**Kick-off: self-driving disinfection robot for air and floors**

Dealers in medical supplies keep asking us for a robot that patrols hospital corridors and waiting rooms by itself. It should clean the air while people are about and disinfect the floor in quiet hours. Plan for 300 a year.

We build service machines in small series. Our toolmaker can't take moulds for parts over about 350 mm, and two people at one bench do the final assembly. Dealers service with hand tools.

**Size.** At most 1,200 mm high and 560 mm wide. It turns on the spot within a 700 mm circle. At most 55 kg, for two people to lift into a van.

**Travel.** At least 0.25 m/s, indoors at 5 to 35 °C. It climbs 5 degree ramps, holds on them without power, crosses 10 mm sills and stops at a stair head.

**Running.** Five hours on a charge. It uses our present dock: 29.4 V, 5 A, two sprung strips 53 mm apart, 116 mm above the floor, which stand 90 mm out from the dock's front. The robot arrives within 15 mm of the middle.

**Air.** 300 m³/h through an H13 filter, then a second stage that inactivates what passes. Ozone at the outlet stays under 0.05 ppm. A cleaner changes the filter without tools.

**Floor.** 99.9% of common bacteria killed in one dry pass, at 20 m² an hour. Nothing harmful may reach people directly beyond the robot's outline.

**People.**
- On touching a foot it stops before anything hard reaches it.
- It has an emergency stop.
- One person can roll it away when it is stopped or dead.
- Someone may lean on the edge of its top with 200 N.
- It should stay standing under a level push at the top of a fifth of its weight.

---

**What the corridor asks**

I plan for 47 kg, or 461 N. A 5 degree ramp pulls with 461 × sin 5° = 40 N. The hardest moment is the 10 mm sill, where the front castors need an estimated 140 N of push. The top edge carries 200 N. A fifth of the weight is about 92 N, pushing level at about 1 m.

**Turning on the spot**

Two driven wheels stand on the middle axle, 366 mm apart, with a castor at each corner. The furthest point is then the bumper, 316 mm from the centre, so the robot sweeps 632 mm. Driving at the rear castors' place, 136 mm further back, would save the suspension but sweep 904 mm.

A middle axle with castors at both ends must be sprung, or a dip lifts the tyres. Each wheel slides on two 12 mm hardened rods, 10 mm up and down. Two springs give 99 N and the wheel's own weight about 40 N, so a tyre carries 139 N. The springs add 6.6 N/mm per wheel, so the load is 73 N at the lower end and 205 N at the upper. Both tyres together never carry the whole 461 N, so the castors stay on the floor. With friction of 0.6 the tyres grip with 167 N normally and 88 N with both fully down.

At the upper end the tyre stands 44 mm outside the rods. From that load alone each ball bush takes 205 × 44 / (2 × 40) = 113 N. A sideways skid at 0.6 × 205 = 123 N, 132 mm below their middle, adds up to 123 × 132 / 80 + 123 / 4 = 234 N: 347 of the rated 410 N.

**Hub motors and their brakes**

The ramp asks 40 × 0.0825 / 2 = 1.7 N m of each wheel and the sill 5.8 N m. Bought 165 mm hub servo motors give 5 N m continuously and 12 N m at peak, without a gearbox. Spring-applied brakes of 2.5 N m hold 5 / 0.0825 = 61 N, enough for the ramp.

A dead robot would then be locked. A held button on top lifts the brakes from a small reserve battery that feeds nothing else.

**Standing up to people**

Eight small rollers hang 3 mm above the floor, outside the castors. The side ones stand 186 mm from the middle. A 200 N lean at the rim turns the robot about them with 200 × 0.044 = 9 N m, and the weight resists with 86 N m.

The level push is harder. Once the robot has tilted onto its rollers, about 461 × 0.16 / 1.0 = 74 N overturns it. For 92 N the rollers would have to stand some 44 mm further out all round, under a larger and squarer base. They must move out that far, to 230 mm from the middle. At the sides 280 are allowed. In front, their radius, the skirt and the foam make 230 + 20 + 4 + 80 = 334 of 350; the corners have to be worked out.

**Killing on the floor without water**

A spray would leave the floor wet, so I use UV-C light. A thousandfold kill of common bacteria asks about 10 mJ/cm². Two staggered rows of twelve LEDs make one band 288 mm wide between the tyres. Late in life a hot LED gives about 51 mW, and I estimate that 68% reaches the floor: 24 × 51 × 0.68 = 830 mW. At 25 mm/s that is 830 / (28.8 × 2.5) = 11.5 mJ/cm². At the travel speed of 0.25 m/s it would be 1.2. Ten times the LEDs would mend that, but would draw some 600 W. So the lamps run only in a slow floor program, in lanes 250 mm apart: 0.25 × 0.025 × 3,600 = 22 m² an hour.

An apertured aluminium bezel and a folded shield cut off the slanting light. Toward the wheel the shield's end wall reaches down to 15 mm above the floor, as low as the rollers' legs; what it stops there would have fallen outside the band. The light meets the floor within about 208 mm of the middle, and the wheel covers reach 251. Each lamp takes some 31 W, so it has a finned sink and a fan.

**The air's way up**

A cylindrical cartridge, 260 mm across and 200 high, has 0.16 m² of outer face. A flat filter of that area would be 456 mm across. It would fit neither the tower, which is 444 inside, nor a door. The cartridge passes a door 285 mm wide.

Air enters through holes in the rear, passes the filter and is drawn up by a bought 225 mm radial fan on rubber mounts. The fan blows into a closed aluminium drum. UV there would have about 0.28 s to act, which means 36 mW/cm² over the whole section, or some 35 W of light. Two plasma tubes on a 15 W driver fit instead. They make ozone, so a manganese oxide honeycomb covers the way out. The air leaves by two front grilles and round the neck.

**Frame and skin**

A 4 mm steel plate carries the wheels and keeps weight low. Above it, 3 mm aluminium decks stand on sawn 20 × 20 profile with M6 threads in its ends. Laser-cut decks need no tooling at 300 a year, and they are largely fitted out on the bench before they go on.

The shells and skirts are too large for our moulds. Steel sheet of 1 mm weighs 7.9 kg/m², high up where it hurts. ABS of 3 mm weighs 3.2, so the large covers are thermoformed and routed. Forming gives no bosses, so moulded tabs are bonded in on a jig, with slotted holes that set the seams. Shaped parts under 350 mm are moulded: wheel covers, grilles, neck, filter cup.

The top is a 460 mm disc of two formed skins. The lower is 4 mm thick, and its lip keeps the upper skin's edge in place when someone leans on it.

**Power, stopping and leads**

The battery has 63 cells of 5 Ah, seven in series and nine side by side, and holds 25.9 × 45 = 1,166 Wh. Standing at 22.5 mm pitch, the cells cover 158 × 203 of its 166 × 216 mm. At an estimated 170 W that is 6.9 hours. It lies low between the wheels. Either emergency stop drops relays that cut wheels, fan, plasma and UV, while the computer stays on.

The motor leads loop for the suspension's travel. The tower's leads rise through grommets beside the filter. Skirts and head have keyed plugs with enough slack to be unplugged by hand.

**Building and servicing**

The base comes first: castors, rollers, wheels, lamps, battery. Then the decks go on in order, then shells, skirts and disc. The skirts swing in under the shells, and a spanner reaches their bolts at the lower edge. Dealers need only hand tools: hex keys, spanners, a screwdriver, a bar and cutters for the cable ties. To change the filter, a cleaner pulls off the magnetic door and turns a lever by 40 degrees. The cup drops 6 mm and the cartridge slides out.

**Check against the brief**

- Size: met. 1,050 of 1,200 mm high over the rim studs, 503 of 560 wide, 632 of 700 circle.
- Mass: met, estimated at 47 of 55 kg.
- Speed: to be measured. The driver's limit gives 0.2505 m/s on open, level floor, which is all that the foam allows, but a tyre that gives 0.2 mm already falls short, so the limit must be set on the loaded robot. Near obstacles it slows to 0.15 and downhill to 0.1, for which the buyer has to be asked. Ramp: met, driving with 1.7 of 5 N m and braked with 40 of 61 N.
- Sill: to be tested; 140 N of 167. With 80 N from each wheel's springs it would be 140 of 144, which is thin. Each kilogram that a larger base adds asks some 5 N more, so the springs must then press harder still.
- Stair head: met. The sensors lead the castors' contact by 78 mm, and by 38 while a castor still points forward after reversing. On brakes alone the robot stops in 29, and it slows to 0.1 m/s downhill.
- Five hours: to be tested. The estimate gives 6.9 hours when new and 0.8 × 6.9 = 5.5 when the battery has lost a fifth of its capacity and is replaced. With 35 Ah it would be 5.3 hours when new, and missed after a loss of 6%. With fan and lamps both at full the robot draws about 170 + 2 × 31 = 232 W and runs 5.0 hours when new, but the floor program turns the fan at 1,400 of its 2,000 rpm. That saves about 60 × (1 - 0.7³) = 39 W and leaves 193 W: 6.0 hours when new, but 4.8 after a loss of a fifth. For five hours of floor program the battery must be replaced at a loss of 17%, unless slow driving proves to save the rest. Recharging takes at least 45 / 5 = 9 hours.
- Dock: met. The flat contact faces reach 18 mm either way, and the bumper stands 77 mm ahead of them, within the strips' 90.
- Air flow, second stage and ozone: to be tested. H13 filter: the bought cartridge is of that class; leakage past its foam seal has to be measured.
- Filter change: to be tested. It needs no tools, but the door's finger notch is only 12.6 mm high and must grow if thick fingers can't pull by it.
- Floor kill: to be tested. Rate: 22 m² an hour along the lanes, so it is met only where turning takes less than a tenth of the time. A strip of over 100 mm along walls stays unlit, and so do ramps; whether they may be cleaned by other means is an open question to the buyer.
- Stray light: direct light met by geometry on a level floor; reflections to be measured. End walls 26 mm above the floor would let it reach 88 mm beyond them, to 245, and the 251 - 245 = 6 mm to spare would already go at the slope of many floors. At 15 mm it reaches 88 × 15 / 26 = 51 beyond them, to 208, which leaves 43. On a sill it may still pass the covers, so a tilt sensor on the control board puts the lamps out; ramps then stay unlit. The tilt at which the sensor trips is to be set by measurement.
- Temperature: to be tested. I estimate 92 °C in the LEDs in a 35 °C room. If their data sheet allows less, the sinks must grow.
- Touching a foot: partly missed. The foam gives 40 mm in the middle, 30 ahead of the tyres and 10 at its ends. At its full 0.25 m/s the robot stops in 29 on brakes alone, with 20 ms of delay, near obstacles in 12, and down a ramp, where it keeps to 0.1, in 13. At 0.3, and 0.15 down a ramp, it would need 41 and 28. So the foam is too thin at its ends, and the outer 21 mm of each wheel cover are bare. At the back, where it only reverses 100 mm at 0.05 m/s, a foam strip 20 deep gives 10 and the robot needs 4 at most, but the strip leaves the outer 48 mm of each side bare. More weight lengthens the stops: at 55 kg the brakes' 61 N, of which 61 - 47 = 14 N are left on the ramp, stop it in 33 and 22. Deeper foam would not fit ahead of the rollers once they move out. The front foam must give its 40 across the full width, within the 700 circle, and its outline has to be worked out together with the rollers' corners. The rear foam must reach across the full width too.
- Emergency stop: met. The button at the back is only 375 mm high and out of reach from the front, so a second stands on the top disc, in reach from every side.
- Rolling away by hand: met in function; the push is to be tested.
- Lean of 200 N: it doesn't overturn. The rim sinks by an estimated 10 mm, to be tested. The strength of the disc's skins and of their bond to the neck isn't shown and has to be worked out.
- Level push: missed, about 74 N of 92. The base is too narrow.

**It can tip, and its foam runs out early**

The model that follows has neither the larger base with its rollers further out, nor the front foam that gives 40 mm across the full width, nor rear foam that reaches as far out. All three hold up its release.

design.py (build123d, millimetres) builds the pieces and their assembly, and ends with product, the parts list, where each made piece names the folder of its shop programs. Its other words: bodies: what moves as one, the first standing still; joins: how the copies of a body hold; joints: a tree, each at 0 in the pose drawn; after: joints that move first; holds_by: the pair that keeps a setting, or hand, or load; lifts_off: kept on by its weight, or free to be pulled out; loose: taken away before the rest moves; stops: copies that meet at the end of a range; followers: pushed along until they touch; rolls: how it runs on the floor; springs: their two ends; cables: drawn only; order: each copy with the way it comes from, and how far; show: about six seconds of the product at work; along: threaded on before the wire is fixed; in_place: wound, tied or threaded where it sits; yearly: how many are made in a year; spec: the ratings, loads, sizes and flows of such a product; drives: what moves each axis. Part 1 of 4:

FILE: design.py
"""Self-driving air and floor disinfection robot. It drives toward +y; the filter door and the stop button face -y."""
import math
from functools import cache

from build123d import *

# Angles round the tower count from the door's middle (-y) toward +x.

# ---- Skin
WALL = 3  # formed and moulded covers
SEAM = 0.6  # between two covers
GLUE = 0.15  # bond line
DRAFT = 2
SEAM_STRIP = (16, 130, 2)
TOWER_R = 225
WAIST_R = 235
WAIST_BLEND = (343, 398)  # heights between which the waist narrows to the tower
SHOULDER_R = 232
SHOULDER_BLEND = (805, 900)
SHOULDER_Z = 940
SHOULDER_ROUND = 28
CROWN_SLOPE = 3
HEAD_Y = 6  # shoulder, neck and disc stand forward of the tower's axis
TOP_OPENING_R = 140  # air leaves round the neck
BELT_Z = 313  # highest point of the line between white and grey, on the flanks
BELT_SLOPE = 15
BELT_ROUND = 270
SKIRT_Z = 22
SKIRT_BLEND = (100, 240)
SKIRT_PLAN = ((0, 236), (20, 237), (40, 241), (58, 248), (75, 246), (90, 243))  # angle and radius, one quarter
DOOR_W = 285
DOOR_Z = (411, 879)
DOOR_CORNERS = (5, 20)  # lower, upper
NOTCH = (30, 12, 8)  # finger notch: width, height above the door's opening, corners
INTAKE_Z = 422
INTAKE_PITCH = 11.5
INTAKE_STEP = 2.45  # degrees from column to column
INTAKE_D = (5, 5, 5, 5, 4.5, 4.5, 4.5, 4, 4, 3.5, 3.5, 3, 3, 2.5, 2, 1.5)  # from the lowest row up
DOOR_COLUMNS = tuple(range(-15, 16))
SHELL_COLUMNS = (*range(-35, -16), *range(17, 36))
SQUARE_COLUMNS = (0, 7, 13, 20, 26, 32)  # each is drilled square to the wall and its neighbours parallel to it
STOP_Z = 375
STOP_SEAT = 208  # floor of the button's recess, from the axis; a flat hand makes the whole stroke before it meets the shell
STOP_RECESS_R = 20
STOP_HOLE = 16.2  # IEC 60947-5-1, 16 mm
STOP_HEAD = (30, 14, 27)  # diameter, height and top above the seat
STOP_DEEP = 28  # behind the seat, without the solder tabs
STOP_TOP = (0, -40)  # the second button, on the disc; it hangs beside the head's plug
STOP_CAP_HOLE = STOP_HEAD[0] + 4  # the disc's cap lifts off over the button
COVER_R = 130  # wheel cover
COVER_Z = 96
COVER_X = 209  # its back
COVER_DOME = ((136, 0), (104, 33), (0, 43))  # radius and height of foot, crease and crown
COVER_OVAL = 1.28  # the dome is that much taller than wide
COVER_EARS = [(-70, 122), (70, 122)]
COVER_FOOT = (96, 8)  # screws in its sole, from its middle and its back
OUTLET_ANGLES = (145, -145)
OUTLET_Z = 640
OUTLET = (190, 230, 50)
OUTLET_R = 245
OUTLET_ROOT = 190  # plane from which grille and bezel are drafted
OUTLET_WINDOW = (121, 698, 118, 80)  # x, z, width and height in the shell
BEZEL = (226, 286, 68)
BEZEL_R = 234
BEZEL_DRAFT = 20
BEZEL_LAND = 110  # half the width over its edges
LOUVRE_PITCH = 8
LOUVRES = 25
LOUVRE_RIBS = (4, 36)  # count and pitch
SONAR_HOLE = 44
SKIRT_SONARS = [(97.5, 264), (-97.5, 264)]  # angle and height
SHELL_SONARS = [(145, 315), (-145, 315)]
SONAR_DEPTH = 9
SONAR_FLANGE = (50, 3.8, 2)  # diameter, depth and thickness; it stops the cup on the cover's inside
FLOAT = 2  # length added to the screw slots of tabs and blocks, by which the seams are set
DISC_R = 230
DISC_Z = 999
DISC_TILT = 3
DISC_UP = 27
DISC_DOWN = 16
DISC_WALL = 4  # of the lower skin, which carries a hand on the rim
DISC_LIP = (227.8, 5.5)  # radius and height of the lower skin's lip, which keeps the upper skin's edge on its land
DISC_REBATE = (DISC_LIP[0] + SEAM / 2, DISC_LIP[1] + SEAM)  # radius and height of the lip's room in the upper skin
DISC_HOLE_R = 66
DISC_CAP = (122, 1.5)  # radius and thickness
CAP_MAGNET = 4  # height
LIGHT_RING = (190, 209, 2)  # radii and thickness
LIGHT_SLOTS = (8, 6, 8)  # count, width and degrees between them
BLUE_LED = (2.8, 3.5, 1.9)  # they face down and stand in the slots
BLUE_LEDS = (6, 6)  # in each slot, and degrees between them
NECK_R = 100
NECK_Y = 9  # where the leaning neck meets the crown plate
NECK_RING = (70, 96)  # radii; it clamps the neck's floor right up to the wall
NECK_ACCESS = 16  # for the screws and their driver, in the disc's lower skin
NECK_MOUTH_R = 119
NECK_PEGS = [(-113, 0), (113, 0)]
RIM_FITTINGS = ((0, 5), (90, 85), (180, 85), (270, 85))
RIM_PIVOT = (214, 12)  # radius and height
RIM_SLOT = (10, 8, 207)  # width, height of its floor, radius at which its inner rounding is centred
RIM_SOCKET_R = 12
RIM_STUD = (5, 11, 30)  # stem, head, length; solid
RIM_KNOB = (9, 2.5)  # length of the head and its rounding
RIM_STUD_FOOT = -2  # from the socket's middle

CASTOR_D = 65  # wheel diameter
CASTOR_W = 20  # tread width
CASTOR_H = 80  # total height, floor to plate top
CASTOR_PL = 60  # plate length
CASTOR_PW = 60  # plate width
CASTOR_PT = 2  # plate thickness
CASTOR_HX = 48  # bolt holes apart, along the plate's length
CASTOR_HY = 48  # bolt holes apart, along its width
CASTOR_HOLE = 6.2  # bolt hole
CASTOR_OFF = 20  # axle behind the swivel axis
CASTOR_HUB = 25  # hub length, between the fork's legs
CASTOR_AXLE = 6  # axle bolt
CASTOR_T = 2  # fork sheet thickness
CASTOR_RACE = 40  # diameter of the swivel bearing
CASTOR_RH = 8  # height of the swivel bearing

# ---- Anti-tip rollers, just clear of the floor and as far out as the skirt allows; they stop a tilt within 5 degrees, and 110 N push the front pair over a sill
ROLLER = (40, 10)  # diameter and width
ROLLER_HUB = (6, 10, 12)  # bore, diameter and length of the bearing's inner ring
ROLLER_GAP = 3
ROLLER_Z = ROLLER[0] / 2 + ROLLER_GAP
LEG = (10, 20, 65)  # flat bar under the chassis; its end clears a sill

# ---- Loudspeaker, to its data sheet
SPEAKER_W = 52  # frame's width, both ways
SPEAKER_DEEP = 32  # depth behind the flange
SPEAKER_CUT = 48  # cut-out
SPEAKER_PITCH = 42  # between the screw holes, both ways
SPEAKER_HOLE = 3.4  # screw hole
SPEAKER_TRAY = 18  # basket depth
SPEAKER_MAG = 40  # magnet diameter
SPEAKER_MAG_T = 8  # magnet thickness
SPEAKER_MAG_ID = 20  # magnet's hole
SPEAKER_PLATE = 3  # thickness of each steel plate at the magnet

# ---- Axial fan of each floor lamp, to its data sheet
UV_FAN = (40, 20, 3.5)  # side, depth, and thickness of its two flanges
UV_FAN_PITCH = 32  # between the screw holes, both ways
UV_FAN_HOLE = 3.5
UV_FAN_BORE = 37.4
UV_FAN_HUB = 22
UV_FAN_STRUTS = (3, 3.8, 2.5)  # count, width and depth
UV_FAN_BLADES = (7, 0.8, 35)  # count, thickness and angle to the axis
UV_FAN_GAP = 0.5  # round the rotor
UV_FAN_SCREW = (4.2, 9.5, 8, 3.5)  # thread, length, and the head's diameter and height

# ---- Main switch, a rocker circuit breaker that also isolates the battery
BREAKER = (51, 19, 40)  # body behind the panel
BREAKER_CUT = (32, 17)
BREAKER_ROCKER = (15, 14)  # radius and width
BREAKER_THROW = 16  # degrees from on to off
BREAKER_PITCH = 42  # between its two M3 inserts
BREAKER_STUD = (5, 12, 35)  # terminals: diameter, length and distance

# ---- Hold-to-run button that releases the brakes, to its data sheet
RELEASE_BARREL = (16, 15)  # thread and its length
RELEASE_HOLE = RELEASE_BARREL[0] + 0.2
RELEASE_HEAD = (18, 2)  # diameter and height
RELEASE_BUTTON = (12, 2.8, 0.3)  # diameter, height, and how far it stands above the head
RELEASE_TRAVEL = 2.5
RELEASE_DEPTH = 26  # behind the panel's front, without the tabs
RELEASE_TAB = (0.5, 2.8, 7)
RELEASE_TAB_PITCH = 4
RELEASE_NUT = (18, 3)  # across flats and height
RELEASE_PANEL = 2  # as sold
RELEASE_AT = (0, -186)  # on the disc, under the thumb of a hand that pushes at the rim

# ---- Rubber mount of the fan, to its data sheet
BUFFER_D = 15  # diameter
BUFFER_H = 15  # height over the plates, without studs
BUFFER_THREAD = 4  # thread, major diameter
BUFFER_PLATE = 1.5  # thickness of the plates
BUFFER_STUD = 10

# ---- Standoff under the crown plate, to its data sheet
CROWN_HEX_M = 4  # thread, major diameter
CROWN_HEX_L = 40  # length
CROWN_HEX_AF = 7  # width across flats
CROWN_HEX_DEPTH = 10  # thread depth from each end; half of L where it runs right through

# ---- Standoff in the disc, to its data sheet
DISC_HEX_M = 4  # thread, major diameter
DISC_HEX_L = 30  # length
DISC_HEX_AF = 7  # width across flats
DISC_HEX_DEPTH = 10  # thread depth from each end; half of L where it runs right through
DISC_DISH = DISC_HEX_L - DISC_DOWN + DISC_WALL + WALL  # seat of its upper screw

# ---- Ring terminal, to its data sheet
TERMINAL_RING = (6.4, 12, 0.8)  # hole, diameter, thickness
TERMINAL_BARREL = (4, 10.2, 4.8)  # diameter, start and length
TERMINAL_SLEEVE = (4.9, 11, 10.5)

# ---- Keyed circular connector of the skirts and the head
SOCKET = (16, 12, 19)  # thread, its length, flange
SOCKET_BACK = 7  # to the ends of the solder cups
PLUG_END = 42  # from the socket's flange to the plug's cord grip

# ---- Base
WHEEL_R = 82.5
WHEEL_W = 45
WHEEL_SPEED = 174  # degrees a second, the driver's limit: 0.25 m/s
FLOOR_SPEED = 25  # mm a second while the floor lamps are on
BRAKE = (40, 3, 4, 18)  # radius, and thickness of lining, armature and coil body
BRAKE_GAP = 0.3
BRAKE_END = WHEEL_W / 2 + sum(BRAKE[1:]) + BRAKE_GAP
TRACK = 366
AXLE_D = 15
AXLE_FLATS = 13
AXLE_END = 118
TRAVEL = 10  # suspension, each way
CHASSIS_R = 225
CHASSIS_T = 4
CHASSIS_TOP = CASTOR_H + CHASSIS_T
POST_CORE = 4.2  # bore of the 20 x 20 slotted profile
BASE_POST = 155
TOWER_POST = 245
DECK_T = 3
DECK_R = 214
BASE_DECK = CHASSIS_TOP + BASE_POST  # undersides of the decks
FILTER_DECK = BASE_DECK + DECK_T + BASE_POST
FAN_DECK = FILTER_DECK + DECK_T + TOWER_POST
TOP_DECK = FAN_DECK + DECK_T + TOWER_POST
ROD_D = 12  # h6
ROD_X = 139
ROD_Y = 45
CARRIER = (34, 122, 79)
CARRIER_BOSS = 9  # the axle's seat stands out this far below the bushes
CARRIER_NOTCH = (58, 39)  # between the bushes, for the stop post
CARRIER_Z = WHEEL_R + AXLE_FLATS / 2 - 1
CARRIER_GROOVE = (10.4, 1)
CAP = (34, 48, 20)
CAP_GAP = 0.5  # left when the cap is tight on the axle's flats, at 2.5 N m a screw
CAP_GROOVE = (AXLE_D + 0.2, AXLE_FLATS - CARRIER_GROOVE[1] - CAP_GAP)
BUSH = (12, 21, 30)  # bore, seat and length of a linear ball bush LM12UU; two on each rod
BUSH_PLAY = (0.04, 0.02)  # on the rod, and in the seat for retaining compound
BUSH_GROOVES = (23, 1.3, 20)  # span, width, root
SPRING_SEAT = (6.5, 12, 2.5)  # radii and thickness, ISO 7089
SPRING_WIRE = 2
SPRING_D = 18.5
SPRING_COILS = 11
SPRING_Z = CARRIER_Z + CARRIER[2] + SPRING_SEAT[2]
SPRING_FITTED = BASE_DECK - SPRING_Z
SPRING_FREE = SPRING_FITTED + 15  # 3.3 N/mm and 49.5 N each as fitted: 139 N on each tyre
STOP_POST = BASE_DECK - (CARRIER_Z + CARRIER[2] - CARRIER_NOTCH[1] + TRAVEL + 3)
TOMMY = 3  # cross hole by which a round piece is held while its screw is tightened
TOMMY_Z = {"rod": BASE_POST - 30, "stop": 15, "pin": 21}
BATTERY = (166, 216, 120)
BATTERY_Y = -35  # brings the centre of mass over the axle
BATTERY_SOCKET = (-50, -BATTERY[1] / 2 - 7, 50)
TRAY_T = 1.5
TRAY_LIP = 11  # the battery is lifted over it and drawn out at the back
BATTERY_Z = CHASSIS_TOP + TRAY_T
STRAP_X = 99  # of its screws
STRAPS = [(0, 45), (0, -85)]  # between the motors' leads and the castors
STRAP_W = 24
BRACKET_T = 2
THIN_T = 1
PAD_T = 3  # rubber and foam pads
LIDAR_Y = 160
LIDAR_Z = 150
LIDAR_SLOT = (330, 18, 182)  # width, height, middle
LIDAR_FRONT = 206  # front face of the lidar's bracket
CONTACT_Z = 116
CONTACT_ANGLES = (173.5, 186.5)
CONTACT = (40, 6, 16)  # head diameter, head length, M6 stem; the dock's sprung strips reach over the bumper and find it from 15 off the middle
CONTACT_ROUND = 1.5
CONTACT_SEAT = (235, 42, 2.2)  # spot face in the skirt: distance from the axis, diameter, and grip down to the washer
CONTACT_WASHER = (3.2, 9, 1.6)  # radii and thickness, ISO 7093
CONTACT_NUT = 5.2  # height, ISO 4032
FLOOR_LIGHT = (14, 3, SKIRT_Z - 4)  # height, thickness and lower edge
BUMPER = (460, 40, FLOOR_LIGHT[2] - 1)
BUMPER_DEPTH = 80  # 60 ahead of the tyres; it gives half, and the robot stops within 17 under power and 29 on the brakes alone, with 20 ms of delay
BUMPER_CORNER = 60
BUMPER_END = (115, 20)  # its back and its depth there
BUMPER_SLOPES = (28, 42)  # of its flanks against the way of travel, and of its back along the wheel covers
REAR_BUMPER = 20  # depth; it gives half
BUMPER_LEAD_Z = 46
BUMPER_LEAD_HOLE = 10
CAMERA = (90, 25, 25)
CAMERA_Z = 320
CAMERA_BACK = 199
SHIELD = (196, 50, CASTOR_H - 26)
SHIELD_X = -5  # its middle, from the sink's; along a floor lamp, +x points to its wheel
SHIELD_VENT = 36  # in both end walls
SHIELD_RELIEFS = (13, 6)  # for the head of a rod's screw and the tip of a strap's
SINK = (160, 44, 31)
SINK_BASE = 5
SINK_FINS = (8, 2, 3)  # count, thickness, and how much lower the inner four are, under the rod's screw
UV_X = 64  # the front lamp lights the left half of the floor between the tyres, the rear lamp the right half
UV_Y = 52
UV_LEDS = (12, 12)  # count and pitch on each board
UV_ROW_X = UV_LEDS[0] * UV_LEDS[1] / 2 - UV_X  # the two rows meet on the robot's middle line
UV_APERTURE = (9, 14)  # round each LED; it keeps the direct light inside the skirt
UV_BEZEL = (150, 20, 9)  # length, width, and width of its two cross bars
UV_WINDOW = (148, 20, 2)
UV_FAN_X = SHIELD_X - SHIELD[0] / 2 + THIN_T + UV_FAN[1]  # its outlet face
UV_FAN_Z = CASTOR_H - 3 - UV_FAN[0] / 2
SINK_Z = CASTOR_H - THIN_T - SINK[2]
UV_PAD_T = 0.3
UV_Z = SINK_Z - UV_PAD_T  # back of the UV boards
UV_WAY_X = -91  # the leads pass under the fan
UV_WAY_Z = SINK_Z - 14
SPEAKER_Y = 145
LUG_ANGLES = (30, -30, 155, -155)  # the battery passes between the rear two
LUG_R = 224
LUG_Z = 218
BLOCK_SEATS = ((28.4, 209.1, 7.1), (178.1, 131.8, 48))  # screw and the angle of the skirt there, one quarter
BLOCK_R = 234  # inside of the skirt at the blocks
BLOCK_REACH = 22
SKIRT_SCREW = CASTOR_H - WALL - SKIRT_Z  # its hexagon reaches down to the skirt's edge, where a ring spanner turns it with the robot on the floor
COVER_POST = CASTOR_H - SKIRT_Z - WALL - 0.2
CLIFF_SOCKET = (7, 10)  # on the sensor's back; it stands up through the chassis
TIE_Z = 190
MOTOR_LEAD = 7
PCB_T = 1.6
PCB = (160, 110)
STANDOFF = 8  # clinched, from the sheet's far face
PCB_Z = BASE_DECK + STANDOFF
POWER_Y = -125
CONTROL_Y = 100
DRIVER = (150, 97, 31)
DRIVER_Y = -15
DRIVER_SOCKETS = {name: (x, y, DRIVER[2] + 7) for name, x, y in (("right", 52, 15), ("left", -52, 15), ("power", 40, -38), ("bus", -20, -38), ("limits", -20, 38))}
COMPUTER = (140, 110, 44)
COMPUTER_Y = 20
COMPUTER_SOCKETS = {"lidar": (40, 1), "control": (0, 1), "camera": (-40, 1), "power": (-14, -1), "bus": (-40, -1), "speaker": (20, 1)}  # x, front or back
COMPUTER_Z = FILTER_DECK + DECK_T - STANDOFF
CONVERTER = (74, 74, 32)
CONVERTER_AT = (-138, 10)
RESERVE = (50, 68, 36)  # small pack that lifts the brakes when all else is dead
RESERVE_AT = (168, -48)
RAIL_VOLTS = 24  # of the converter
POWER_PLUGS = {"battery": (-68, 24), "switch": (-50, 38), "driver": (66, 24), "dock": (-70, 3.5), "charger": (-70, -10.5), "converter": (-56, -41), "computer": (-36, -41),
               "link": (-16, -41), "control": (6, -41), "stop": (26, -41), "release": (40, -41), "reserve": (70, 2), "brake 1": (70, -12), "brake 2": (70, -24)}
CONTROL_ROWS = ({"cliff 3": -61, "green": -47, "sonar 2": -35, "limits": -20, "link": 0, "computer": 16, "sonar 1": 28, "blue": 40, "door": 50, "cliff 4": 63},
                {"cliff 2": -58, "dust": -38, "filter": -20, "fan": 0, "plasma": 16, "uv 1": 30, "uv 2": 43, "cliff 1": 58})
CONTROL_SIDES = {"power": (70, -4), "skirt 1": (73, 24), "skirt 2": (-73, 24)}
CONTROL_PLUGS = {name: (x, y) for row, y in zip(CONTROL_ROWS, (-41, 41)) for name, x in row.items()} | CONTROL_SIDES

# ---- Air unit
FILTER = (130, 90, 200)  # radii and height
FILTER_MAGNET = (3, 4, 194)  # width, height and foot of the ring that closes the reed switch
SEAL_T = 6
FILTER_SEAL = (10, 7)  # soft foam, free and squeezed by about 65 N
FILTER_Z = FAN_DECK - FILTER_SEAL[1] - FILTER[2]
CLAMP_Z = FILTER_DECK + DECK_T
CLAMP_TURN = 40
CLAMP_LIFT = 6
RAMP_R = 100
RAMP_H = 18
PIN_R = 80
PIN_ANGLES = (60, 180, 300)
PIN = (8, 3.4, 12, 27)  # neck diameter and length, body diameter, length over all
FAN_DECK_R = 219  # and the filter deck's; each carries a seal against the shells
FAN_GUARD = (8, 3, 5)  # slot, web and spoke; no finger passes
FAN_R = 112.5
FAN_H = 120  # motor flange above the fan deck
PILLAR_FLATS = 10
FAN_Z = FAN_DECK + DECK_T
DRUM_R = 176.5
DRUM_H = TOWER_POST - 4  # its upper edge sinks 2 into its seal; the lower one stands on the deck in a bead of sealant, left out
CATALYST = (120, 20)
GUARD_Z = TOP_DECK - CATALYST[1] - BRACKET_T
GUARD_Y = 128  # where the guard's flange turns down
TUBE_Z = 825
TUBE_X = 28
TUBE = (19, 190)  # radius and length
HATCH_Z = TUBE_Z - FAN_Z  # on the drum, behind the door: the tubes are unscrewed and the catalyst is cleaned through it
HATCH_WAY = (46, 84)  # degrees and height
HATCH = (60, 100)
CROWN_Z = TOP_DECK + DECK_T + CROWN_HEX_L
CROWN_TOP = CROWN_Z + DECK_T
TAB_R = 130  # screws of the shoulder tabs
KEEPERS = [(a, z) for z in (420, 790) for a in (37, -37)]
KEEPER_W = 24
DOOR_REED = (9, -207)  # one end faces the door's magnet
FILTER_REED = (145, 196)  # radius and angle; it points at the filter's magnet ring
SWITCH_AT = (-97, -148)
CHARGER_AT = (97, -148)  # socket for a hand charger, behind the door

CLEAR = {3: 3.4, 4: 4.5, 5: 5.5, 6: 6.6}  # ISO 273 medium
CLINCH_HOLE = {3: 4.2, 4: 5.4, 6: 8.7}
PITCH = {3: 0.5, 4: 0.7, 5: 0.8, 6: 1}
TAP_DEPTH = {4: 12, 5: 12, 6: 16}
LEAD_IN = 0.8  # chamfer on turned ends
LOW = (Align.CENTER, Align.CENTER, Align.MIN)
HIGH = (Align.CENTER, Align.CENTER, Align.MAX)


def sin(a):
    return math.sin(math.radians(a))


def cos(a):
    return math.cos(math.radians(a))


def tan(a):
    return math.tan(math.radians(a))


def around(r, angles, y=0):
    return [(r * sin(a), y - r * cos(a)) for a in angles]


def corners(x, y, x0=0, y0=0):
    return [(x0 + x, y0 + y), (x0 - x, y0 + y), (x0 - x, y0 - y), (x0 + x, y0 - y)]


def facing(r, a, z):
    """A place on the tower with z pointing outward and y up."""
    return Plane((r * sin(a), -r * cos(a), z), (cos(a), sin(a), 0), (sin(a), -cos(a), 0)).location


# ---- Hole patterns
SQUARE, DIAGONAL = (0, 90, 180, 270), (45, 135, 225, 315)
CASTORS = corners(118, 136)  # as far out as their swing allows inside the skirt
CASTOR_BOLTS = [p for x, y in CASTORS for p in corners(CASTOR_HX / 2, CASTOR_HY / 2, x, y)]
ROLLERS = corners(72, 195) + corners(186, 104)
LEGS = [(x - math.copysign(LEG[0] + ROLLER_HUB[2], x) / 2, y) for x, y in ROLLERS]
LEG_HOLES = [(0, 5), (0, -5)]
LEG_SCREWS = [(x + u, y + v) for x, y in LEGS for u, v in LEG_HOLES]
OUTER_POSTS = corners(160, 118)  # on the chassis and the filter deck
INNER_POSTS = corners(135, 135)  # on the base deck and the fan deck
RODS = [(s * ROD_X, y) for s in (1, -1) for y in (ROD_Y, -ROD_Y)]
CARRIERS = [(ROD_X, 0), (-ROD_X, 0)]
CAP_SCREWS = corners(9, 16)
STRAP_SCREWS = [(s * STRAP_X, y) for _, y in STRAPS for s in (1, -1)]
UV_ROW = [(UV_ROW_X + UV_LEDS[1] * (k - (UV_LEDS[0] - 1) / 2), 0) for k in range(UV_LEDS[0])]
UV_HOLES = corners(36, 18, UV_ROW_X)
UV_MODULES = [Location((-UV_X, UV_Y), 180), Location((UV_X, -UV_Y), 0)]
UV_SCREWS = [tuple((lamp * Pos(*hole)).position)[:2] for lamp in UV_MODULES for hole in UV_HOLES]
UV_PLUGS = {"supply": (-73, 8), "fan": (-73, -8)}
UV_FAN_HOLES = corners(UV_FAN_PITCH / 2, UV_FAN_PITCH / 2)
UV_FAN_FACE = Pos(UV_FAN_X, 0, 0) * facing(0, -90, UV_FAN_Z)
UV_FAN_SCREWS = [UV_FAN_FACE * Pos(*hole, UV_FAN[1] + THIN_T) for hole in UV_FAN_HOLES[::2]]
UV_WAYS = [Pos(UV_WAY_X, 0, 0) * facing(SHIELD[1] / 2 - THIN_T, a, UV_WAY_Z) for a in (180, 0)]  # inner and outer wall
CHASSIS_WAY = (40, 124)
CLIFFS = corners(99, 194) + corners(201, 108)  # ahead of each castor, and ahead and outboard of each tyre, both ways
CLIFF_PLACES = [Location(at, 90 * (k // 4)) for k, at in enumerate(CLIFFS)]
CLIFF_HOLES = [(14, 0), (-14, 0)]
CLIFF_SCREWS = [tuple((place * Pos(*hole)).position)[:2] for place in CLIFF_PLACES for hole in CLIFF_HOLES]
SPEAKER_SCREWS = corners(SPEAKER_PITCH / 2, SPEAKER_PITCH / 2, 0, SPEAKER_Y)
LIDAR_FEET = [(48, 188), (-48, 188)]
LIDAR_SCREWS = corners(32, 32, 0, LIDAR_Y)
BLOCK_PLACES = [(s * x, side * y, s * (90 + side * (90 - a))) for side in (-1, 1) for x, y, a in BLOCK_SEATS for s in (1, -1)]
SKIRT_SCREWS = [(x, y) for x, y, _ in BLOCK_PLACES]
COVER_POSTS = corners(COVER_X + COVER_FOOT[1], COVER_FOOT[0])
DECK_WAY = (20, 15, 25)  # hole, bore and flange of the grommets
SMALL_WAY = (12, 8, 16)
GLAND_HOLE = 16.2  # M16; a lead's plug passes it, and the gland's halves close round the lead
SOCKET_HOLE = SOCKET[0] + 0.2
SKIRT_SOCKETS = [(103, 148), (-103, 148), (103, -148)]
MOTOR_WAY_X = 119
BASE_WAYS = corners(100, 108) + [(MOTOR_WAY_X, 0), (-MOTOR_WAY_X, 0)]
TOWER_WAYS = [(0, 160), (191, 20)]  # inside and outside the drum
GLANDS = [(0, 160), (42, 154), TOWER_WAYS[1]]  # fan, plasma, head
PCB_HOLES = [(x, y) for x in (75, 0, -75) for y in (50, -50)]
PCB_SCREWS = [(x, y + y0) for y0 in (POWER_Y, CONTROL_Y) for x, y in PCB_HOLES]
DRIVER_HOLES = corners(70, 35)
DRIVER_SCREWS = [(x, y + DRIVER_Y) for x, y in DRIVER_HOLES]
COMPUTER_HOLES = corners(65, 40)
COMPUTER_SCREWS = [(x, y + COMPUTER_Y) for x, y in COMPUTER_HOLES]
CONVERTER_HOLES = [(0, 44), (0, -44)]
CONVERTER_SCREWS = [(x + CONVERTER_AT[0], y + CONVERTER_AT[1]) for x, y in CONVERTER_HOLES]
RESERVE_HOLES = [(0, 40), (0, -40)]
RESERVE_SCREWS = [(x + RESERVE_AT[0], y + RESERVE_AT[1]) for x, y in RESERVE_HOLES]
BREAKER_HOLES = [(BREAKER_PITCH / 2, 0), (-BREAKER_PITCH / 2, 0)]
BREAKER_SCREWS = [(x + SWITCH_AT[0], y + SWITCH_AT[1]) for x, y in BREAKER_HOLES]
HATCH_SCREWS = corners(26.5, 30, 0, HATCH_Z)  # angle and height
CAMERA_FEET = [(20, 182), (-20, 182)]
CAMERA_HOLES = [(22.5, 0), (-22.5, 0)]
DUST_AT = (-70, 165)
DUST_SCREWS = [(DUST_AT[0] + u, DUST_AT[1]) for u in (-29, 29)]
PINS = around(PIN_R, PIN_ANGLES)
INLET_SCREWS = around(137, (30, 120, 210, 300))
BUFFERS = around(156, DIAGONAL)
FAN_SCREWS = around(29, DIAGONAL)
GUARD_SCREWS = around(130, DIAGONAL)
CROWN_POSTS = around(134, SQUARE, HEAD_Y)
TAB_SCREWS = around(TAB_R, LUG_ANGLES, HEAD_Y)
NECK_HOLES = around(86, DIAGONAL)
NECK_SCREWS = [(x, y + NECK_Y) for x, y in NECK_HOLES]
DISC_POSTS = around(78, SQUARE)
HV_SCREWS = [(0, 17), (0, -17)]
REED_HOLES = [(7, 3), (-7, 3)]
REEDS = [Location((*DOOR_REED, FAN_Z)), facing(*FILTER_REED, FAN_Z - STANDOFF) * Rot(90, 0, 90)]
DISC = Location((0, HEAD_Y, DISC_Z), (DISC_TILT, 0, 0))
NECK = DISC * Pos(0, 0, -DISC_DOWN - GLUE)
CONTACTS = [facing(CONTACT_SEAT[0], a, CONTACT_Z) for a in CONTACT_ANGLES]
HV_FACE = facing(GUARD_Y + 2 * BRACKET_T, 180, TUBE_Z)
CAMERA_FACE = facing(CAMERA_BACK, 180, CAMERA_Z)
STOP_FACES = [facing(STOP_SEAT, 0, STOP_Z), DISC * Pos(*STOP_TOP, DISC_DISH)]
WHEELS = [facing(TRACK / 2, a, WHEEL_R) for a in (90, -90)]
COVERS = [facing(COVER_X, a, COVER_Z) for a in (90, -90)]
LUGS = [facing(LUG_R, a, LUG_Z) for a in LUG_ANGLES]
EARS = [cover * Pos(*ear) for cover in COVERS for ear in COVER_EARS]
SONARS = [facing(WAIST_R - 0.8, a, z) for a, z in SKIRT_SONARS + SHELL_SONARS]
REED_SCREWS = [reed * Pos(*hole) for reed in REEDS for hole in REED_HOLES]
RIM_PIVOTS = [DISC * facing(RIM_PIVOT[0], a, RIM_PIVOT[1]) * Rot(-rise, 0, 0) for a, rise in RIM_FITTINGS]
CHASSIS_TAPS = {3: UV_SCREWS + CLIFF_SCREWS + SPEAKER_SCREWS, 4: SKIRT_SCREWS + LIDAR_FEET + STRAP_SCREWS}


# ======== Bodies that the covers are cut from; inset is the depth under the outer face
@cache
def tower_body(inset):
    foot, (low, high) = SKIRT_BLEND[1] - 20, SHOULDER_BLEND
    with BuildPart() as tower:
        with BuildSketch(Plane.YZ):
            with BuildLine():
                Polyline((TOWER_R - inset, WAIST_BLEND[1]), (TOWER_R - inset, low), (0, low), (0, foot), (WAIST_R - inset, foot), (WAIST_R - inset, WAIST_BLEND[0]))
                Spline((WAIST_R - inset, WAIST_BLEND[0]), (TOWER_R - inset, WAIST_BLEND[1]), tangents=((0, 1), (0, 1)))
            make_face()
        revolve(axis=Axis.Z)
    with BuildPart() as body:
        add(tower.part, rotation=(0, 0, -90))
        for k in range(7):  # the flare under the shoulder
            swell = (1 - cos(30 * k)) / 2
            with BuildSketch(Plane((0, HEAD_Y * swell, low + (high - low) * k / 6))):
                Circle(TOWER_R + (SHOULDER_R - TOWER_R) * swell - inset)
        loft()
        with BuildSketch(Plane.XZ.offset(-HEAD_Y)) as crown:
            r, z = SHOULDER_R - inset, SHOULDER_Z - inset
            Polygon((0, high), (r, high), (r, z + inset * tan(CROWN_SLOPE)), (20, z + (SHOULDER_R - 20) * tan(CROWN_SLOPE)), (0, z + (SHOULDER_R - 20) * tan(CROWN_SLOPE)), align=None)
            fillet(crown.vertices().group_by(Axis.X)[-1].sort_by(Axis.Y)[-1], SHOULDER_ROUND - inset)
        revolve(axis=Axis((0, HEAD_Y, 0), (0, 0, 1)))
    return body.part


@cache
def recessed_body(inset):
    """The tower with the stop button's recess."""
    with BuildPart() as recess:
        with BuildSketch(facing(STOP_SEAT - inset, 0, STOP_Z)):
            Circle(STOP_RECESS_R + 0.9 * inset)
        extrude(amount=40, taper=-6)
        fillet(recess.edges().sort_by(Axis.Y)[-1], 2 + inset)
    with BuildPart() as body:
        add(tower_body(inset))
        add(recess.part, mode=Mode.SUBTRACT)
        fillet([e for e in body.edges().filter_by(GeomType.BSPLINE) if (e @ 0.5 - Vector(0, -TOWER_R, STOP_Z)).length < 2 * STOP_RECESS_R], 6 - inset)
    return body.part


def skirt_plan(inset, fullness=1):
    """The skirt's section: round at fullness 0, fuller beside the wheels at 1."""
    half = [*SKIRT_PLAN, *((180 - a, r) for a, r in SKIRT_PLAN[-2:0:-1])]
    points = [around(WAIST_R + (r - WAIST_R) * fullness - inset, [a + turn])[0] for turn in (0, 180) for a, r in half]
    flank = len(SKIRT_PLAN) - 1
    with BuildSketch() as plan:
        with BuildLine():
            Spline(*points[flank:], *points[:flank], periodic=True)
        make_face()
    return plan.sketch


@cache
def skirt_body(inset):
    low, high = SKIRT_BLEND
    with BuildPart() as body:
        extrude(Pos(0, 0, low) * skirt_plan(inset), amount=low + 10, dir=(0, 0, -1))
        loft([Pos(0, 0, low + (high - low) * k / 6) * skirt_plan(inset, (1 + cos(30 * k)) / 2) for k in range(7)])
        extrude(Pos(0, 0, high) * skirt_plan(inset, 0), amount=BELT_Z + 30 - high, dir=(0, 0, 1))
    return body.part


def belt_height(y):
    """Height of the line between shell and skirt: two slopes joined by an arc."""
    bend = min(abs(y), BELT_ROUND * sin(BELT_SLOPE))
    return BELT_Z - BELT_ROUND + math.sqrt(BELT_ROUND**2 - bend**2) - (abs(y) - bend) * tan(BELT_SLOPE)


def below_belt(lift):
    bend, far = BELT_ROUND * sin(BELT_SLOPE), 300
    line = [(y, belt_height(y) + lift) for y in (-far, -bend, 0, bend, far)]
    with BuildPart() as block:
        with BuildSketch(Plane.YZ):
            with BuildLine():
                ThreePointArc(*line[1:4])
                Polyline(line[3], line[4], (far, SKIRT_Z), (-far, SKIRT_Z), line[0], line[1])
            make_face()
        extrude(amount=far, both=True)
    return block.part


def seam_plane(side):
    return Plane((0, side * SEAM / 2, 0), z_dir=(0, side, 0))


def door_outline(inset):
    """In x and height."""
    with BuildSketch() as outline:
        with Locations((0, sum(DOOR_Z) / 2)):
            Rectangle(DOOR_W - 2 * inset, DOOR_Z[1] - DOOR_Z[0] - 2 * inset)
        fillet(outline.vertices().group_by(Axis.Y)[0], DOOR_CORNERS[0] - inset)
        fillet(outline.vertices().group_by(Axis.Y)[-1], DOOR_CORNERS[1] - inset)
    return outline.sketch


def rear_openings():
    with BuildSketch() as openings:
        add(door_outline(0))
        with Locations((0, DOOR_Z[1])):
            RectangleRounded(NOTCH[0], 2 * NOTCH[1], NOTCH[2])
        with Locations((0, STOP_Z)):
            Circle(STOP_HOLE / 2)
    return openings.sketch


def front_openings():
    x, z, w, h = OUTLET_WINDOW
    with BuildSketch() as openings:
        with Locations((x, z), (-x, z)):
            RectangleRounded(w, h, 20)
        with Locations((0, CAMERA_Z)):
            SlotOverall(CAMERA[0] + 4, CAMERA[1] + 3)
    return openings.sketch


def skirt_openings():
    with BuildSketch() as openings:  # for the lidar and the bumper's lead
        with Locations((0, LIDAR_SLOT[2])):
            SlotOverall(*LIDAR_SLOT[:2])
        with Locations((0, BUMPER_LEAD_Z)):
            Circle(BUMPER_LEAD_HOLE / 2)
    return openings.sketch


def intake_holes(columns):
    """The drill's angle, the mouth and the diameter of each; odd columns stand half a pitch higher."""
    return [(math.copysign(min(SQUARE_COLUMNS, key=lambda c: abs(c - abs(k))), k) * INTAKE_STEP, facing(TOWER_R, k * INTAKE_STEP, INTAKE_Z + (row + k % 2 / 2) * INTAKE_PITCH).position, d)
            for k in columns for row, d in enumerate(INTAKE_D)]


def intake_drills(columns):
    return [Solid.make_cylinder(d / 2, 3 * WALL, Plane(Pos(mouth) * facing(-2 * WALL, a, 0))) for a, mouth, d in intake_holes(columns)]


# ======== Thermoformed covers
def shell_half(body, side, openings):
    with BuildPart() as shell:
        add(body(0))
        add(body(WALL), mode=Mode.SUBTRACT)
        split(bisect_by=seam_plane(side))
        add(below_belt(SEAM / 2), mode=Mode.SUBTRACT)
        with Locations((0, HEAD_Y, SHOULDER_Z)):
            Cylinder(TOP_OPENING_R, 60, mode=Mode.SUBTRACT)
        extrude(Plane.XZ * openings, amount=2 * TOWER_R, dir=(0, side, 0), mode=Mode.SUBTRACT)
    return shell.part


def make_rear_shell():
    with BuildPart() as shell:
        add(shell_half(recessed_body, -1, rear_openings()))
        add(intake_drills(SHELL_COLUMNS), mode=Mode.SUBTRACT, clean=False)
    return shell.part


def make_front_shell():
    with BuildPart() as shell:
        add(shell_half(tower_body, 1, front_openings()))
        with Locations(*[facing(WAIST_R, a, z) for a, z in SHELL_SONARS]):
            Cylinder(SONAR_HOLE / 2, 4 * WALL, mode=Mode.SUBTRACT)
    return shell.part


def make_door():
    with BuildPart() as door:
        extrude(Plane.XZ * door_outline(SEAM), amount=2 * TOWER_R, dir=(0, -1, 0))
        add(tower_body(0), mode=Mode.INTERSECT)
        add(tower_body(WALL), mode=Mode.SUBTRACT)
        add(intake_drills(DOOR_COLUMNS), mode=Mode.SUBTRACT, clean=False)
    return door.part


def skirt_half(side):
    with BuildPart() as skirt:
        add(skirt_body(0))
        add(below_belt(-SEAM / 2), mode=Mode.INTERSECT)
        split(bisect_by=seam_plane(side))
        add(skirt_body(WALL), mode=Mode.SUBTRACT)
        with Locations(facing(0, 90, COVER_Z)):
            Cylinder(COVER_R + SEAM / 2, 3 * WAIST_R, mode=Mode.SUBTRACT)
    return skirt.part


def make_rear_skirt():
    with BuildPart() as skirt:
        add(skirt_half(-1))
        with Locations(facing(WAIST_R, 0, BUMPER_LEAD_Z)):
            Cylinder(BUMPER_LEAD_HOLE / 2, 4 * WALL, mode=Mode.SUBTRACT)
    return skirt.part


def make_front_skirt():
    with BuildPart() as skirt:
        add(skirt_half(1))
        extrude(Plane.XZ * skirt_openings(), amount=2 * WAIST_R, dir=(0, 1, 0), mode=Mode.SUBTRACT)
        with Locations(*[facing(WAIST_R, a, z) for a, z in SKIRT_SONARS]):
            Cylinder(SONAR_HOLE / 2, 4 * WALL, mode=Mode.SUBTRACT)
        with Locations(*CONTACTS):
            Cylinder(CONTACT_SEAT[1] / 2, WALL, align=LOW, mode=Mode.SUBTRACT)
            Hole(CLEAR[6] / 2, WALL)
    return skirt.part


def disc_body(face, rounding, inset, past):
    """Half of the disc, opening downward: face lists radius and height from the middle out; the rim has 3 degrees of draft."""
    height = face[-1][1] - inset
    rim = (DISC_R - inset - height * tan(3), height)
    with BuildPart() as body:
        with BuildSketch(Plane.XZ) as section:
            Polygon((0, -past), (DISC_R - inset + past * tan(3), -past), rim, *[(r, z - inset) for r, z in reversed(face)], align=None)
            fillet(section.vertices().sort_by_distance((*rim, 0))[0], rounding - inset)
            fillet([section.vertices().sort_by_distance((r, z - inset, 0))[0] for r, z in face[1:]], 10)
        revolve(axis=Axis.Z)
    return body.part


def disc_top_body(inset, past):
    return disc_body([(0, DISC_DISH), (90, DISC_DISH), (108, DISC_UP)], 22, inset, past)  # the screws' dish


def disc_bottom_body(inset, past):
    return disc_body([(0, DISC_DOWN), (130, DISC_DOWN), (146, DISC_DOWN - 6), (170, DISC_DOWN - 6), (186, DISC_DOWN)], 14, inset, past)  # a finger groove runs round it


def rim_slots():
    with BuildSketch() as slots:
        with PolarLocations(RIM_SLOT[2] + 16, len(RIM_FITTINGS)):
            SlotCenterToCenter(32, RIM_SLOT[0])
    return slots.sketch


def make_disc_top():
    with BuildPart() as disc:
        add(disc_top_body(0, -SEAM / 2))
        add(disc_top_body(WALL, 1), mode=Mode.SUBTRACT)
        Cylinder(*DISC_REBATE, align=LOW, mode=Mode.SUBTRACT)
        extrude(Pos(0, 0, RIM_SLOT[1]) * rim_slots(), amount=DISC_UP, mode=Mode.SUBTRACT)
        with Locations(*DISC_POSTS):
            Hole(CLEAR[4] / 2)
        with Locations(RELEASE_AT):
            Hole(RELEASE_HOLE / 2)
        with Locations(STOP_TOP):
            Hole(STOP_HOLE / 2)
    return disc.part


def disc_openings():
    count, width, bridge = LIGHT_SLOTS
    with BuildSketch() as openings:
        Circle(DISC_HOLE_R)
        for k in range(count):  # the blue light passes here
            SlotArc(CenterArc((0, 0), sum(LIGHT_RING[:2]) / 2, 360 * k / count + bridge / 2, 360 / count - bridge), width)
    return openings.sketch


def make_disc_bottom():
    """Drawn as it is formed, upside down."""
    lip_r, lip_height = DISC_LIP
    with BuildPart() as disc:
        add(disc_bottom_body(0, lip_height))
        add(disc_bottom_body(DISC_WALL, lip_height + 1), mode=Mode.SUBTRACT)
        with BuildSketch(Plane.XY.offset(SEAM / 2)):
            Circle(DISC_R + WALL)
            Circle(lip_r, mode=Mode.SUBTRACT)
        extrude(amount=-DISC_DOWN, mode=Mode.SUBTRACT)
        extrude(disc_openings(), amount=2 * DISC_DOWN, both=True, mode=Mode.SUBTRACT)
        with Locations(*DISC_POSTS):
            Hole(CLEAR[4] / 2)
        with Locations(*NECK_PEGS):
            Hole(CLEAR[3] / 2)
        with Locations(*NECK_HOLES):
            Hole(NECK_ACCESS / 2)
    return disc.part


# ======== Mouldings, each drawn along its pull
def cover_body(inset):
    (foot, _), crease, (_, crown) = COVER_DOME
    with BuildPart() as dome:
        with BuildSketch(Plane.XZ) as section:
            with BuildLine():
                knee = (crease[0] - 0.45 * inset, crease[1] - 0.95 * inset)
                Polyline((0, crown - inset), (0, 0), (foot - 1.4 * inset, 0), knee)
                TangentArc((0, crown - inset), knee, tangent=(1, 0))
            make_face()
            fillet(section.vertices().sort_by_distance((*knee, 0))[0], 14 - inset)
        revolve(axis=Axis.Z)
    with BuildPart() as body:
        Cone(COVER_R - inset, COVER_R - inset - 2 * crown * tan(1), 2 * crown, align=LOW)
        split(bisect_by=Plane((0, SKIRT_Z - COVER_Z + inset, 0), z_dir=(0, cos(1), -sin(1))))
        add(dome.part.transform_geometry(Matrix([[1, 0, 0, 0], [0, COVER_OVAL, 0, -8], [0, 0, 1, -0.5]])), mode=Mode.INTERSECT)
    return body.part


def cover_moulding():
    with BuildPart() as cover:
        add(cover_body(0))
        with BuildSketch():
            for x, y in COVER_EARS:
                SlotCenterPoint((0.95 * x, 0.95 * y), (x, y), 14)
        extrude(amount=WALL)
        add(cover_body(WALL), mode=Mode.SUBTRACT)
        with Locations(*COVER_EARS):
            Hole(CLEAR[4] / 2)
    return cover.part


def make_wheel_cover():
    with BuildPart() as cover:
        add(cover_moulding())
        with Locations(*[Location((s * COVER_FOOT[0], SKIRT_Z - COVER_Z, COVER_FOOT[1]), (90, 0, 0)) for s in (1, -1)]):
            Hole(CLEAR[4] / 2, 2 * WALL)
    return cover.part


def neck_body(inset):
    """In the disc's axes, with its mouth at z = 0; the floor lies level on the crown plate."""
    floor = Plane(NECK.inverse() * Pos(0, 0, CROWN_TOP + inset))
    knee = (NECK_R + 1.5 - inset, inset - WALL)
    with BuildPart() as body:
        with BuildSketch(Plane.XZ) as section:
            Polygon((0, -70), (knee[0] - 70 * tan(DRAFT), -70), knee, (NECK_MOUTH_R, knee[1]), (NECK_MOUTH_R, inset), (0, inset), align=None)
            fillet(section.vertices().sort_by_distance((*knee, 0))[0], 12 + inset)
        revolve(axis=Axis.Z)
        split(bisect_by=floor)
    return body.part


def make_neck():
    into_neck = NECK.inverse()
    with BuildPart() as neck:
        add(neck_body(0))
        add(neck_body(WALL), mode=Mode.SUBTRACT)
        with Locations(*NECK_PEGS):
            Cone(1.6, 1.4, WALL, align=LOW)
        with Locations(*[(into_neck * Pos(x, y, CROWN_TOP + WALL / 2)).position for x, y in NECK_SCREWS]):
            Hole(CLEAR[4] / 2)
        Hole(14)  # clears the socket of the light ring's lead
    return neck.part


def outlet_body(size, draft, radius, edge, inset):
    """A drafted pad that follows the tower, whose axis is y; it stands out along z."""
    w, h, corner = size
    with BuildPart() as body:
        with BuildSketch(Plane.XY.offset(OUTLET_ROOT)):
            RectangleRounded(w - 2 * inset, h - 2 * inset, corner - inset)
        extrude(amount=radius - OUTLET_ROOT + 5, taper=draft)
        add(tower_core(radius - inset), mode=Mode.INTERSECT)
        if edge:
            fillet(body.faces().sort_by_distance((0, 0, radius))[0].edges(), edge - inset)
    return body.part


def tower_core(radius=TOWER_R + GLUE):
    return Solid.make_cylinder(radius, 500, Plane((0, -250, 0), (0, 0, -1), (0, 1, 0)))


def grille_body(inset):
    return outlet_body(OUTLET, DRAFT, OUTLET_R, 8, inset)


def bezel_body(inset):
    return outlet_body(BEZEL, BEZEL_DRAFT, BEZEL_R, 6, inset)


def make_outlet_grille():
    with BuildPart() as ribs:  # they carry the louvres and stand on the shell
        with BuildSketch(Plane.XY.offset(TOWER_R - 10)):
            with GridLocations(LOUVRE_RIBS[1], 0, LOUVRE_RIBS[0], 1):
                Rectangle(1.4, OUTLET[1] - 7)
        extrude(amount=OUTLET_R - TOWER_R + 10, taper=-0.7)
        add(tower_core(), mode=Mode.SUBTRACT)
        add(tower_core(OUTLET_R - WALL + 1), mode=Mode.INTERSECT)
        add(grille_body(1), mode=Mode.INTERSECT)
    with BuildPart() as grille:
        add(grille_body(0))
        add(grille_body(WALL), mode=Mode.SUBTRACT)
        add(tower_core(), mode=Mode.SUBTRACT)
        with BuildSketch():
            with GridLocations(0, LOUVRE_PITCH, 1, LOUVRES):
                Polygon((OUTLET_R - 10, -1.6), (OUTLET_R + 1, -2.4), (OUTLET_R + 1, 2.4), (OUTLET_R - 10, 1.6), align=None)
        revolve(axis=Axis.Y, mode=Mode.SUBTRACT)
        add(ribs.part)
    return grille.part


def make_outlet_bezel():
    with BuildPart() as bezel:  # the swelling round the grille is a piece of its own
        add(bezel_body(0))
        Box(2 * BEZEL_LAND, BEZEL[1], 2 * BEZEL_R + 2, mode=Mode.INTERSECT)
        add(bezel_body(WALL), mode=Mode.SUBTRACT)
        add(tower_core(), mode=Mode.SUBTRACT)
        with BuildSketch(Plane.XY.offset(OUTLET_ROOT)):
            RectangleRounded(OUTLET[0] - 1, OUTLET[1] - 3, OUTLET[2] - 1)
        extrude(amount=BEZEL_R - OUTLET_ROOT + 1, taper=-1, mode=Mode.SUBTRACT)
    return bezel.part


def sonar_dish():
    with BuildPart() as dish:
        with Locations((0, 0, SONAR_FLANGE[1])):
            Cone(12.5, SONAR_HOLE / 2 - 2.5, SONAR_DEPTH, align=HIGH)
    return dish.part

def make_sonar_cup():
    """Its flange's face lies on z = 0."""
    flange_d, depth, t = SONAR_FLANGE
    with BuildPart() as cup:
        Cone(SONAR_HOLE / 2 - GLUE, SONAR_HOLE / 2 - GLUE - depth * tan(0.6), depth, align=LOW)
        Cylinder(flange_d / 2, t, align=HIGH)
        Cone(13.5, SONAR_HOLE / 2 - 2.5, SONAR_DEPTH + 2.5 - depth, align=HIGH)
        add(sonar_dish(), mode=Mode.SUBTRACT)
        Hole(9.5 + GLUE)
    return cup.part


def screw_slot():
    with BuildSketch() as slot:
        SlotCenterToCenter(FLOAT, CLEAR[4], rotation=90)
    return slot.sketch


def make_shell_tab():
    """Bonded into a shell's waist and screwed to a lug of the base deck; its pad also backs the skirt's edge."""
    with BuildPart() as tab:
        with BuildSketch():
            with Locations((0, 36)):
                RectangleRounded(30, 90, 4)
        extrude(amount=WALL)
        for inset, mode in ((0, Mode.ADD), (2.5, Mode.SUBTRACT)):
            with BuildPart(mode=mode):
                with BuildSketch():
                    with Locations((0, 56)):
                        RectangleRounded(27 - 2 * inset, 46 - 2 * inset, 4 - inset)
                extrude(amount=10, taper=DRAFT)
                with Locations((0, 0, -LUG_R)):
                    add(tower_core(WAIST_R - WALL - GLUE - inset), mode=Mode.INTERSECT)
        extrude(screw_slot(), amount=WALL, mode=Mode.SUBTRACT)
    return tab.part


def make_shoulder_tab():
    """A wedge bonded under the shoulder and screwed to the crown plate; -y points outward."""
    ceiling = SHOULDER_Z - WALL + (SHOULDER_R - TAB_R) * tan(CROWN_SLOPE) - GLUE - CROWN_TOP
    with BuildPart() as tab:
        with BuildSketch():
            with Locations((0, -14)):
                RectangleRounded(24, 42, 4)
        extrude(amount=WALL, taper=DRAFT)
        split(bisect_by=Plane((0, 0, ceiling), z_dir=(0, -sin(CROWN_SLOPE), cos(CROWN_SLOPE))), keep=Keep.BOTTOM)
        extrude(screw_slot(), amount=WALL, mode=Mode.SUBTRACT)
    return tab.part


def make_skirt_block():
    """An angle bonded into the skirt and screwed under the chassis; +y points outward."""
    face = BLOCK_REACH
    with BuildPart() as block:
        with BuildSketch():
            with Locations((0, 10)):
                RectangleRounded(30, 36, 3)
        extrude(amount=18, taper=1)
        with Locations((0, face - BLOCK_R, 0)):
            Cone(BLOCK_R, BLOCK_R - 18 * tan(0.6), 18, align=LOW, mode=Mode.INTERSECT)
        with BuildSketch(Plane.XY.offset(WALL)):
            with Locations((0, face - WALL - 20)):
                RectangleRounded(24, 40, 1.5)
        extrude(amount=18, taper=-1, mode=Mode.SUBTRACT)
        fillet(block.edges().filter_by_position(Axis.Z, WALL, WALL).sort_by(Axis.Y)[1:], 1)
        split(bisect_by=Plane((0, -5, WALL), z_dir=(0, -sin(35), cos(35))), keep=Keep.BOTTOM)
        extrude(screw_slot(), amount=WALL, mode=Mode.SUBTRACT)
    return block.part


def make_door_keeper():
    """Holds a magnet behind the door's edge; the end toward +x is bonded into the shell."""
    with BuildPart() as keeper:
        with BuildSketch():
            with Locations((8, 0)):
                RectangleRounded(32, KEEPER_W, 3)
        extrude(amount=6, taper=DRAFT)
        with Locations((0, 0, 4.3 - (TOWER_R - WALL))):
            add(tower_core(TOWER_R - WALL - GLUE), mode=Mode.INTERSECT)
        with BuildSketch(Plane.XZ):  # room for the strike
            with Locations((-2, 6)):
                RectangleRounded(18, 6, 0.8)
        extrude(amount=KEEPER_W, both=True, mode=Mode.SUBTRACT)
        Hole(5 + GLUE)
        with BuildSketch():  # the magnet's floor
            with Locations((8, 0)):
                RectangleRounded(32, KEEPER_W, 3)
            Circle(3, mode=Mode.SUBTRACT)
        extrude(amount=-1)
    return keeper.part


def make_clamp_ring():
    """Turns under three pins; each ramp ends in a detent and a level land."""
    low = RAMP_H - CLAMP_LIFT
    with BuildPart() as ramps:
        with BuildSketch(*[facing(RAMP_R - 20, a + CLAMP_TURN / 2, 0) for a in PIN_ANGLES]):
            Polygon((-42, 1), (42, 1), (41, low), (28, low), (-27, RAMP_H), (-29, RAMP_H + 0.4), (-31, RAMP_H), (-41, RAMP_H), align=None)
        extrude(amount=30)
        with BuildSketch(Plane.XZ):
            Polygon((RAMP_R - 1.5, 0), (RAMP_R + 1.5, 0), (RAMP_R + 1.1, RAMP_H + 1), (RAMP_R - 1.1, RAMP_H + 1), align=None)
        revolve(axis=Axis.Z, mode=Mode.INTERSECT)
    with BuildPart() as ring:
        with BuildSketch():
            Circle(RAMP_R + 8)
            SlotCenterPoint(*around(140, [CLAMP_TURN / 2]), *around(180, [CLAMP_TURN / 2]), 24)  # lever
            Circle(PIN_R - 14, mode=Mode.SUBTRACT)
            for a in PIN_ANGLES:
                SlotArc(CenterArc((0, 0), PIN_R, a - 89.9, CLAMP_TURN - 0.2), PIN[0] + 0.5, mode=Mode.SUBTRACT)
        extrude(amount=WALL)
        with BuildSketch(Plane.XY.offset(WALL)):
            SlotCenterPoint(*around(150, [CLAMP_TURN / 2]), *around(186, [CLAMP_TURN / 2]), WALL)  # fin for finger and thumb
        extrude(amount=16, taper=1)
        add(ramps.part)
    return ring.part


def make_filter_cup():
    """The filter stands on z = 0; three sleeves slide on the pins and three blades ride the ramps."""
    drop = FILTER_Z - CLAMP_Z - RAMP_H
    with BuildPart() as cup:
        with BuildSketch(Plane.XZ):  # a rim round the front half centres the filter
            Polygon((FILTER[0] + 0.5, 0), (FILTER[0] + 3.5, 0), (FILTER[0] + 3.2, 8), (FILTER[0] + 1.2, 8), align=None)
        revolve(axis=Axis.Z, revolution_arc=180)
        Cylinder(FILTER[0] + 4, WALL, align=HIGH)
        with BuildSketch(Plane.XZ):  # stiffening ring
            Polygon((RAMP_R + 12, -WALL), (RAMP_R + 12.3, -12), (RAMP_R + 13.7, -12), (RAMP_R + 14, -WALL), align=None)
        revolve(axis=Axis.Z)
        with Locations(*[(x, y, -WALL) for x, y in PINS]):
            Cone(8.4, 8.8, 22, align=HIGH)
            Cone(PIN[2] / 2 + 0.4, PIN[2] / 2 + 0.15, 22, align=HIGH, mode=Mode.SUBTRACT)
        with BuildSketch(Plane.XY.offset(-WALL)):
            with PolarLocations(RAMP_R, len(PIN_ANGLES), PIN_ANGLES[0] - 90):
                SlotOverall(16, WALL)
        extrude(amount=WALL - drop, taper=1)
        fillet([e for e in cup.edges().filter_by_position(Axis.Z, -WALL - 0.01, -WALL + 0.01) if (e @ 0).length < FILTER[0]], 0.8)
    return cup.part


# ======== Laser-cut and bent pieces; every inside bend radius is one thickness
def plate(outline, t, *holes):
    """A flat piece on z = 0; each entry of holes is a diameter and its places."""
    with BuildPart() as flat:
        with BuildSketch():
            add(outline)
            for d, places in holes:
                with Locations(*places):
                    Circle(d / 2, mode=Mode.SUBTRACT)
        extrude(amount=t)
    return flat.part


def ring(inner, outer, t):
    with BuildPart() as flat:
        with BuildSketch():
            Circle(outer)
            if inner:
                Circle(inner, mode=Mode.SUBTRACT)
        extrude(amount=t)
    return flat.part


def slab(length, width, t, corner):
    with BuildPart() as flat:
        with BuildSketch():
            RectangleRounded(length, width, corner)
        extrude(amount=t)
    return flat.part


def folded(line, t, width):
    """A strip along a middle line in y and z."""
    with BuildPart() as strip:
        with BuildSketch(Plane.YZ):
            with BuildLine():
                FilletPolyline(*line, radius=1.5 * t)
            trace(line_width=t)
        extrude(amount=width / 2, both=True)
    return strip.part


def flange(face, a, width, tip, t):
    """A flange of a plate on z = 0: its outer face lies that far from the axis toward angle a, and it ends at height tip."""
    return Rot(0, 0, a + 180) * folded([(face - 2 * t - 8, t / 2), (face - t / 2, t / 2), (face - t / 2, tip)], t, width)


def make_chassis_plate():
    with BuildSketch() as outline:
        Circle(CHASSIS_R)
        for inner, width in ((TRACK / 2 - WHEEL_W / 2 - 3, 2 * WHEEL_R + 10), (COVER_X - 4, 2 * CHASSIS_R), (AXLE_END - 2, CAP[1] + 4), (AXLE_END - 28, 16)):
            with PolarLocations(inner + 100, 2):  # for wheel, cover, axle cap and motor cable
                RectangleRounded(200, width, 4, mode=Mode.SUBTRACT)
        for x, y in COVER_POSTS:
            SlotCenterPoint((0.9 * x, 1.04 * y), (x, y), 16)
        with Locations(*corners(*BLOCK_SEATS[1][:2])):
            Circle(12)
        with Locations(*CLIFF_PLACES):
            SlotOverall(42, 14)
    return plate(outline.sketch, CHASSIS_T, (CLINCH_HOLE[6], CASTOR_BOLTS), (CLEAR[6], OUTER_POSTS + RODS), (CLEAR[4], COVER_POSTS + LEG_SCREWS), (SMALL_WAY[0], [CHASSIS_WAY]),
                 (SPEAKER_CUT, [(0, SPEAKER_Y)]), (CLIFF_SOCKET[0] + 1, CLIFFS), *CHASSIS_TAPS.items())


def make_base_deck():
    tip = LUG_Z - 10 - BASE_DECK
    with BuildSketch() as outline:
        Circle(DECK_R)
        Rectangle(2 * COVER_X - 24, 2 * DECK_R + 2, mode=Mode.INTERSECT)
    with BuildPart() as deck:
        add(plate(outline.sketch, DECK_T, (CLEAR[6], OUTER_POSTS + INNER_POSTS + RODS + CARRIERS), (DECK_WAY[0], BASE_WAYS), (SOCKET_HOLE, SKIRT_SOCKETS),
                  (CLINCH_HOLE[3], PCB_SCREWS), (CLINCH_HOLE[4], DRIVER_SCREWS + CAMERA_FEET)))
        add([flange(LUG_R, a, 30, tip, DECK_T) for a in LUG_ANGLES])
        add([flange(COVER_X, a, 2 * COVER_EARS[1][0] + 22, tip, DECK_T) for a in (90, -90)])
        with Locations(*[Pos(0, 0, -BASE_DECK) * place for place in LUGS + EARS]):
            Hole(CLINCH_HOLE[4] / 2, 2 * DECK_T)
    return deck.part
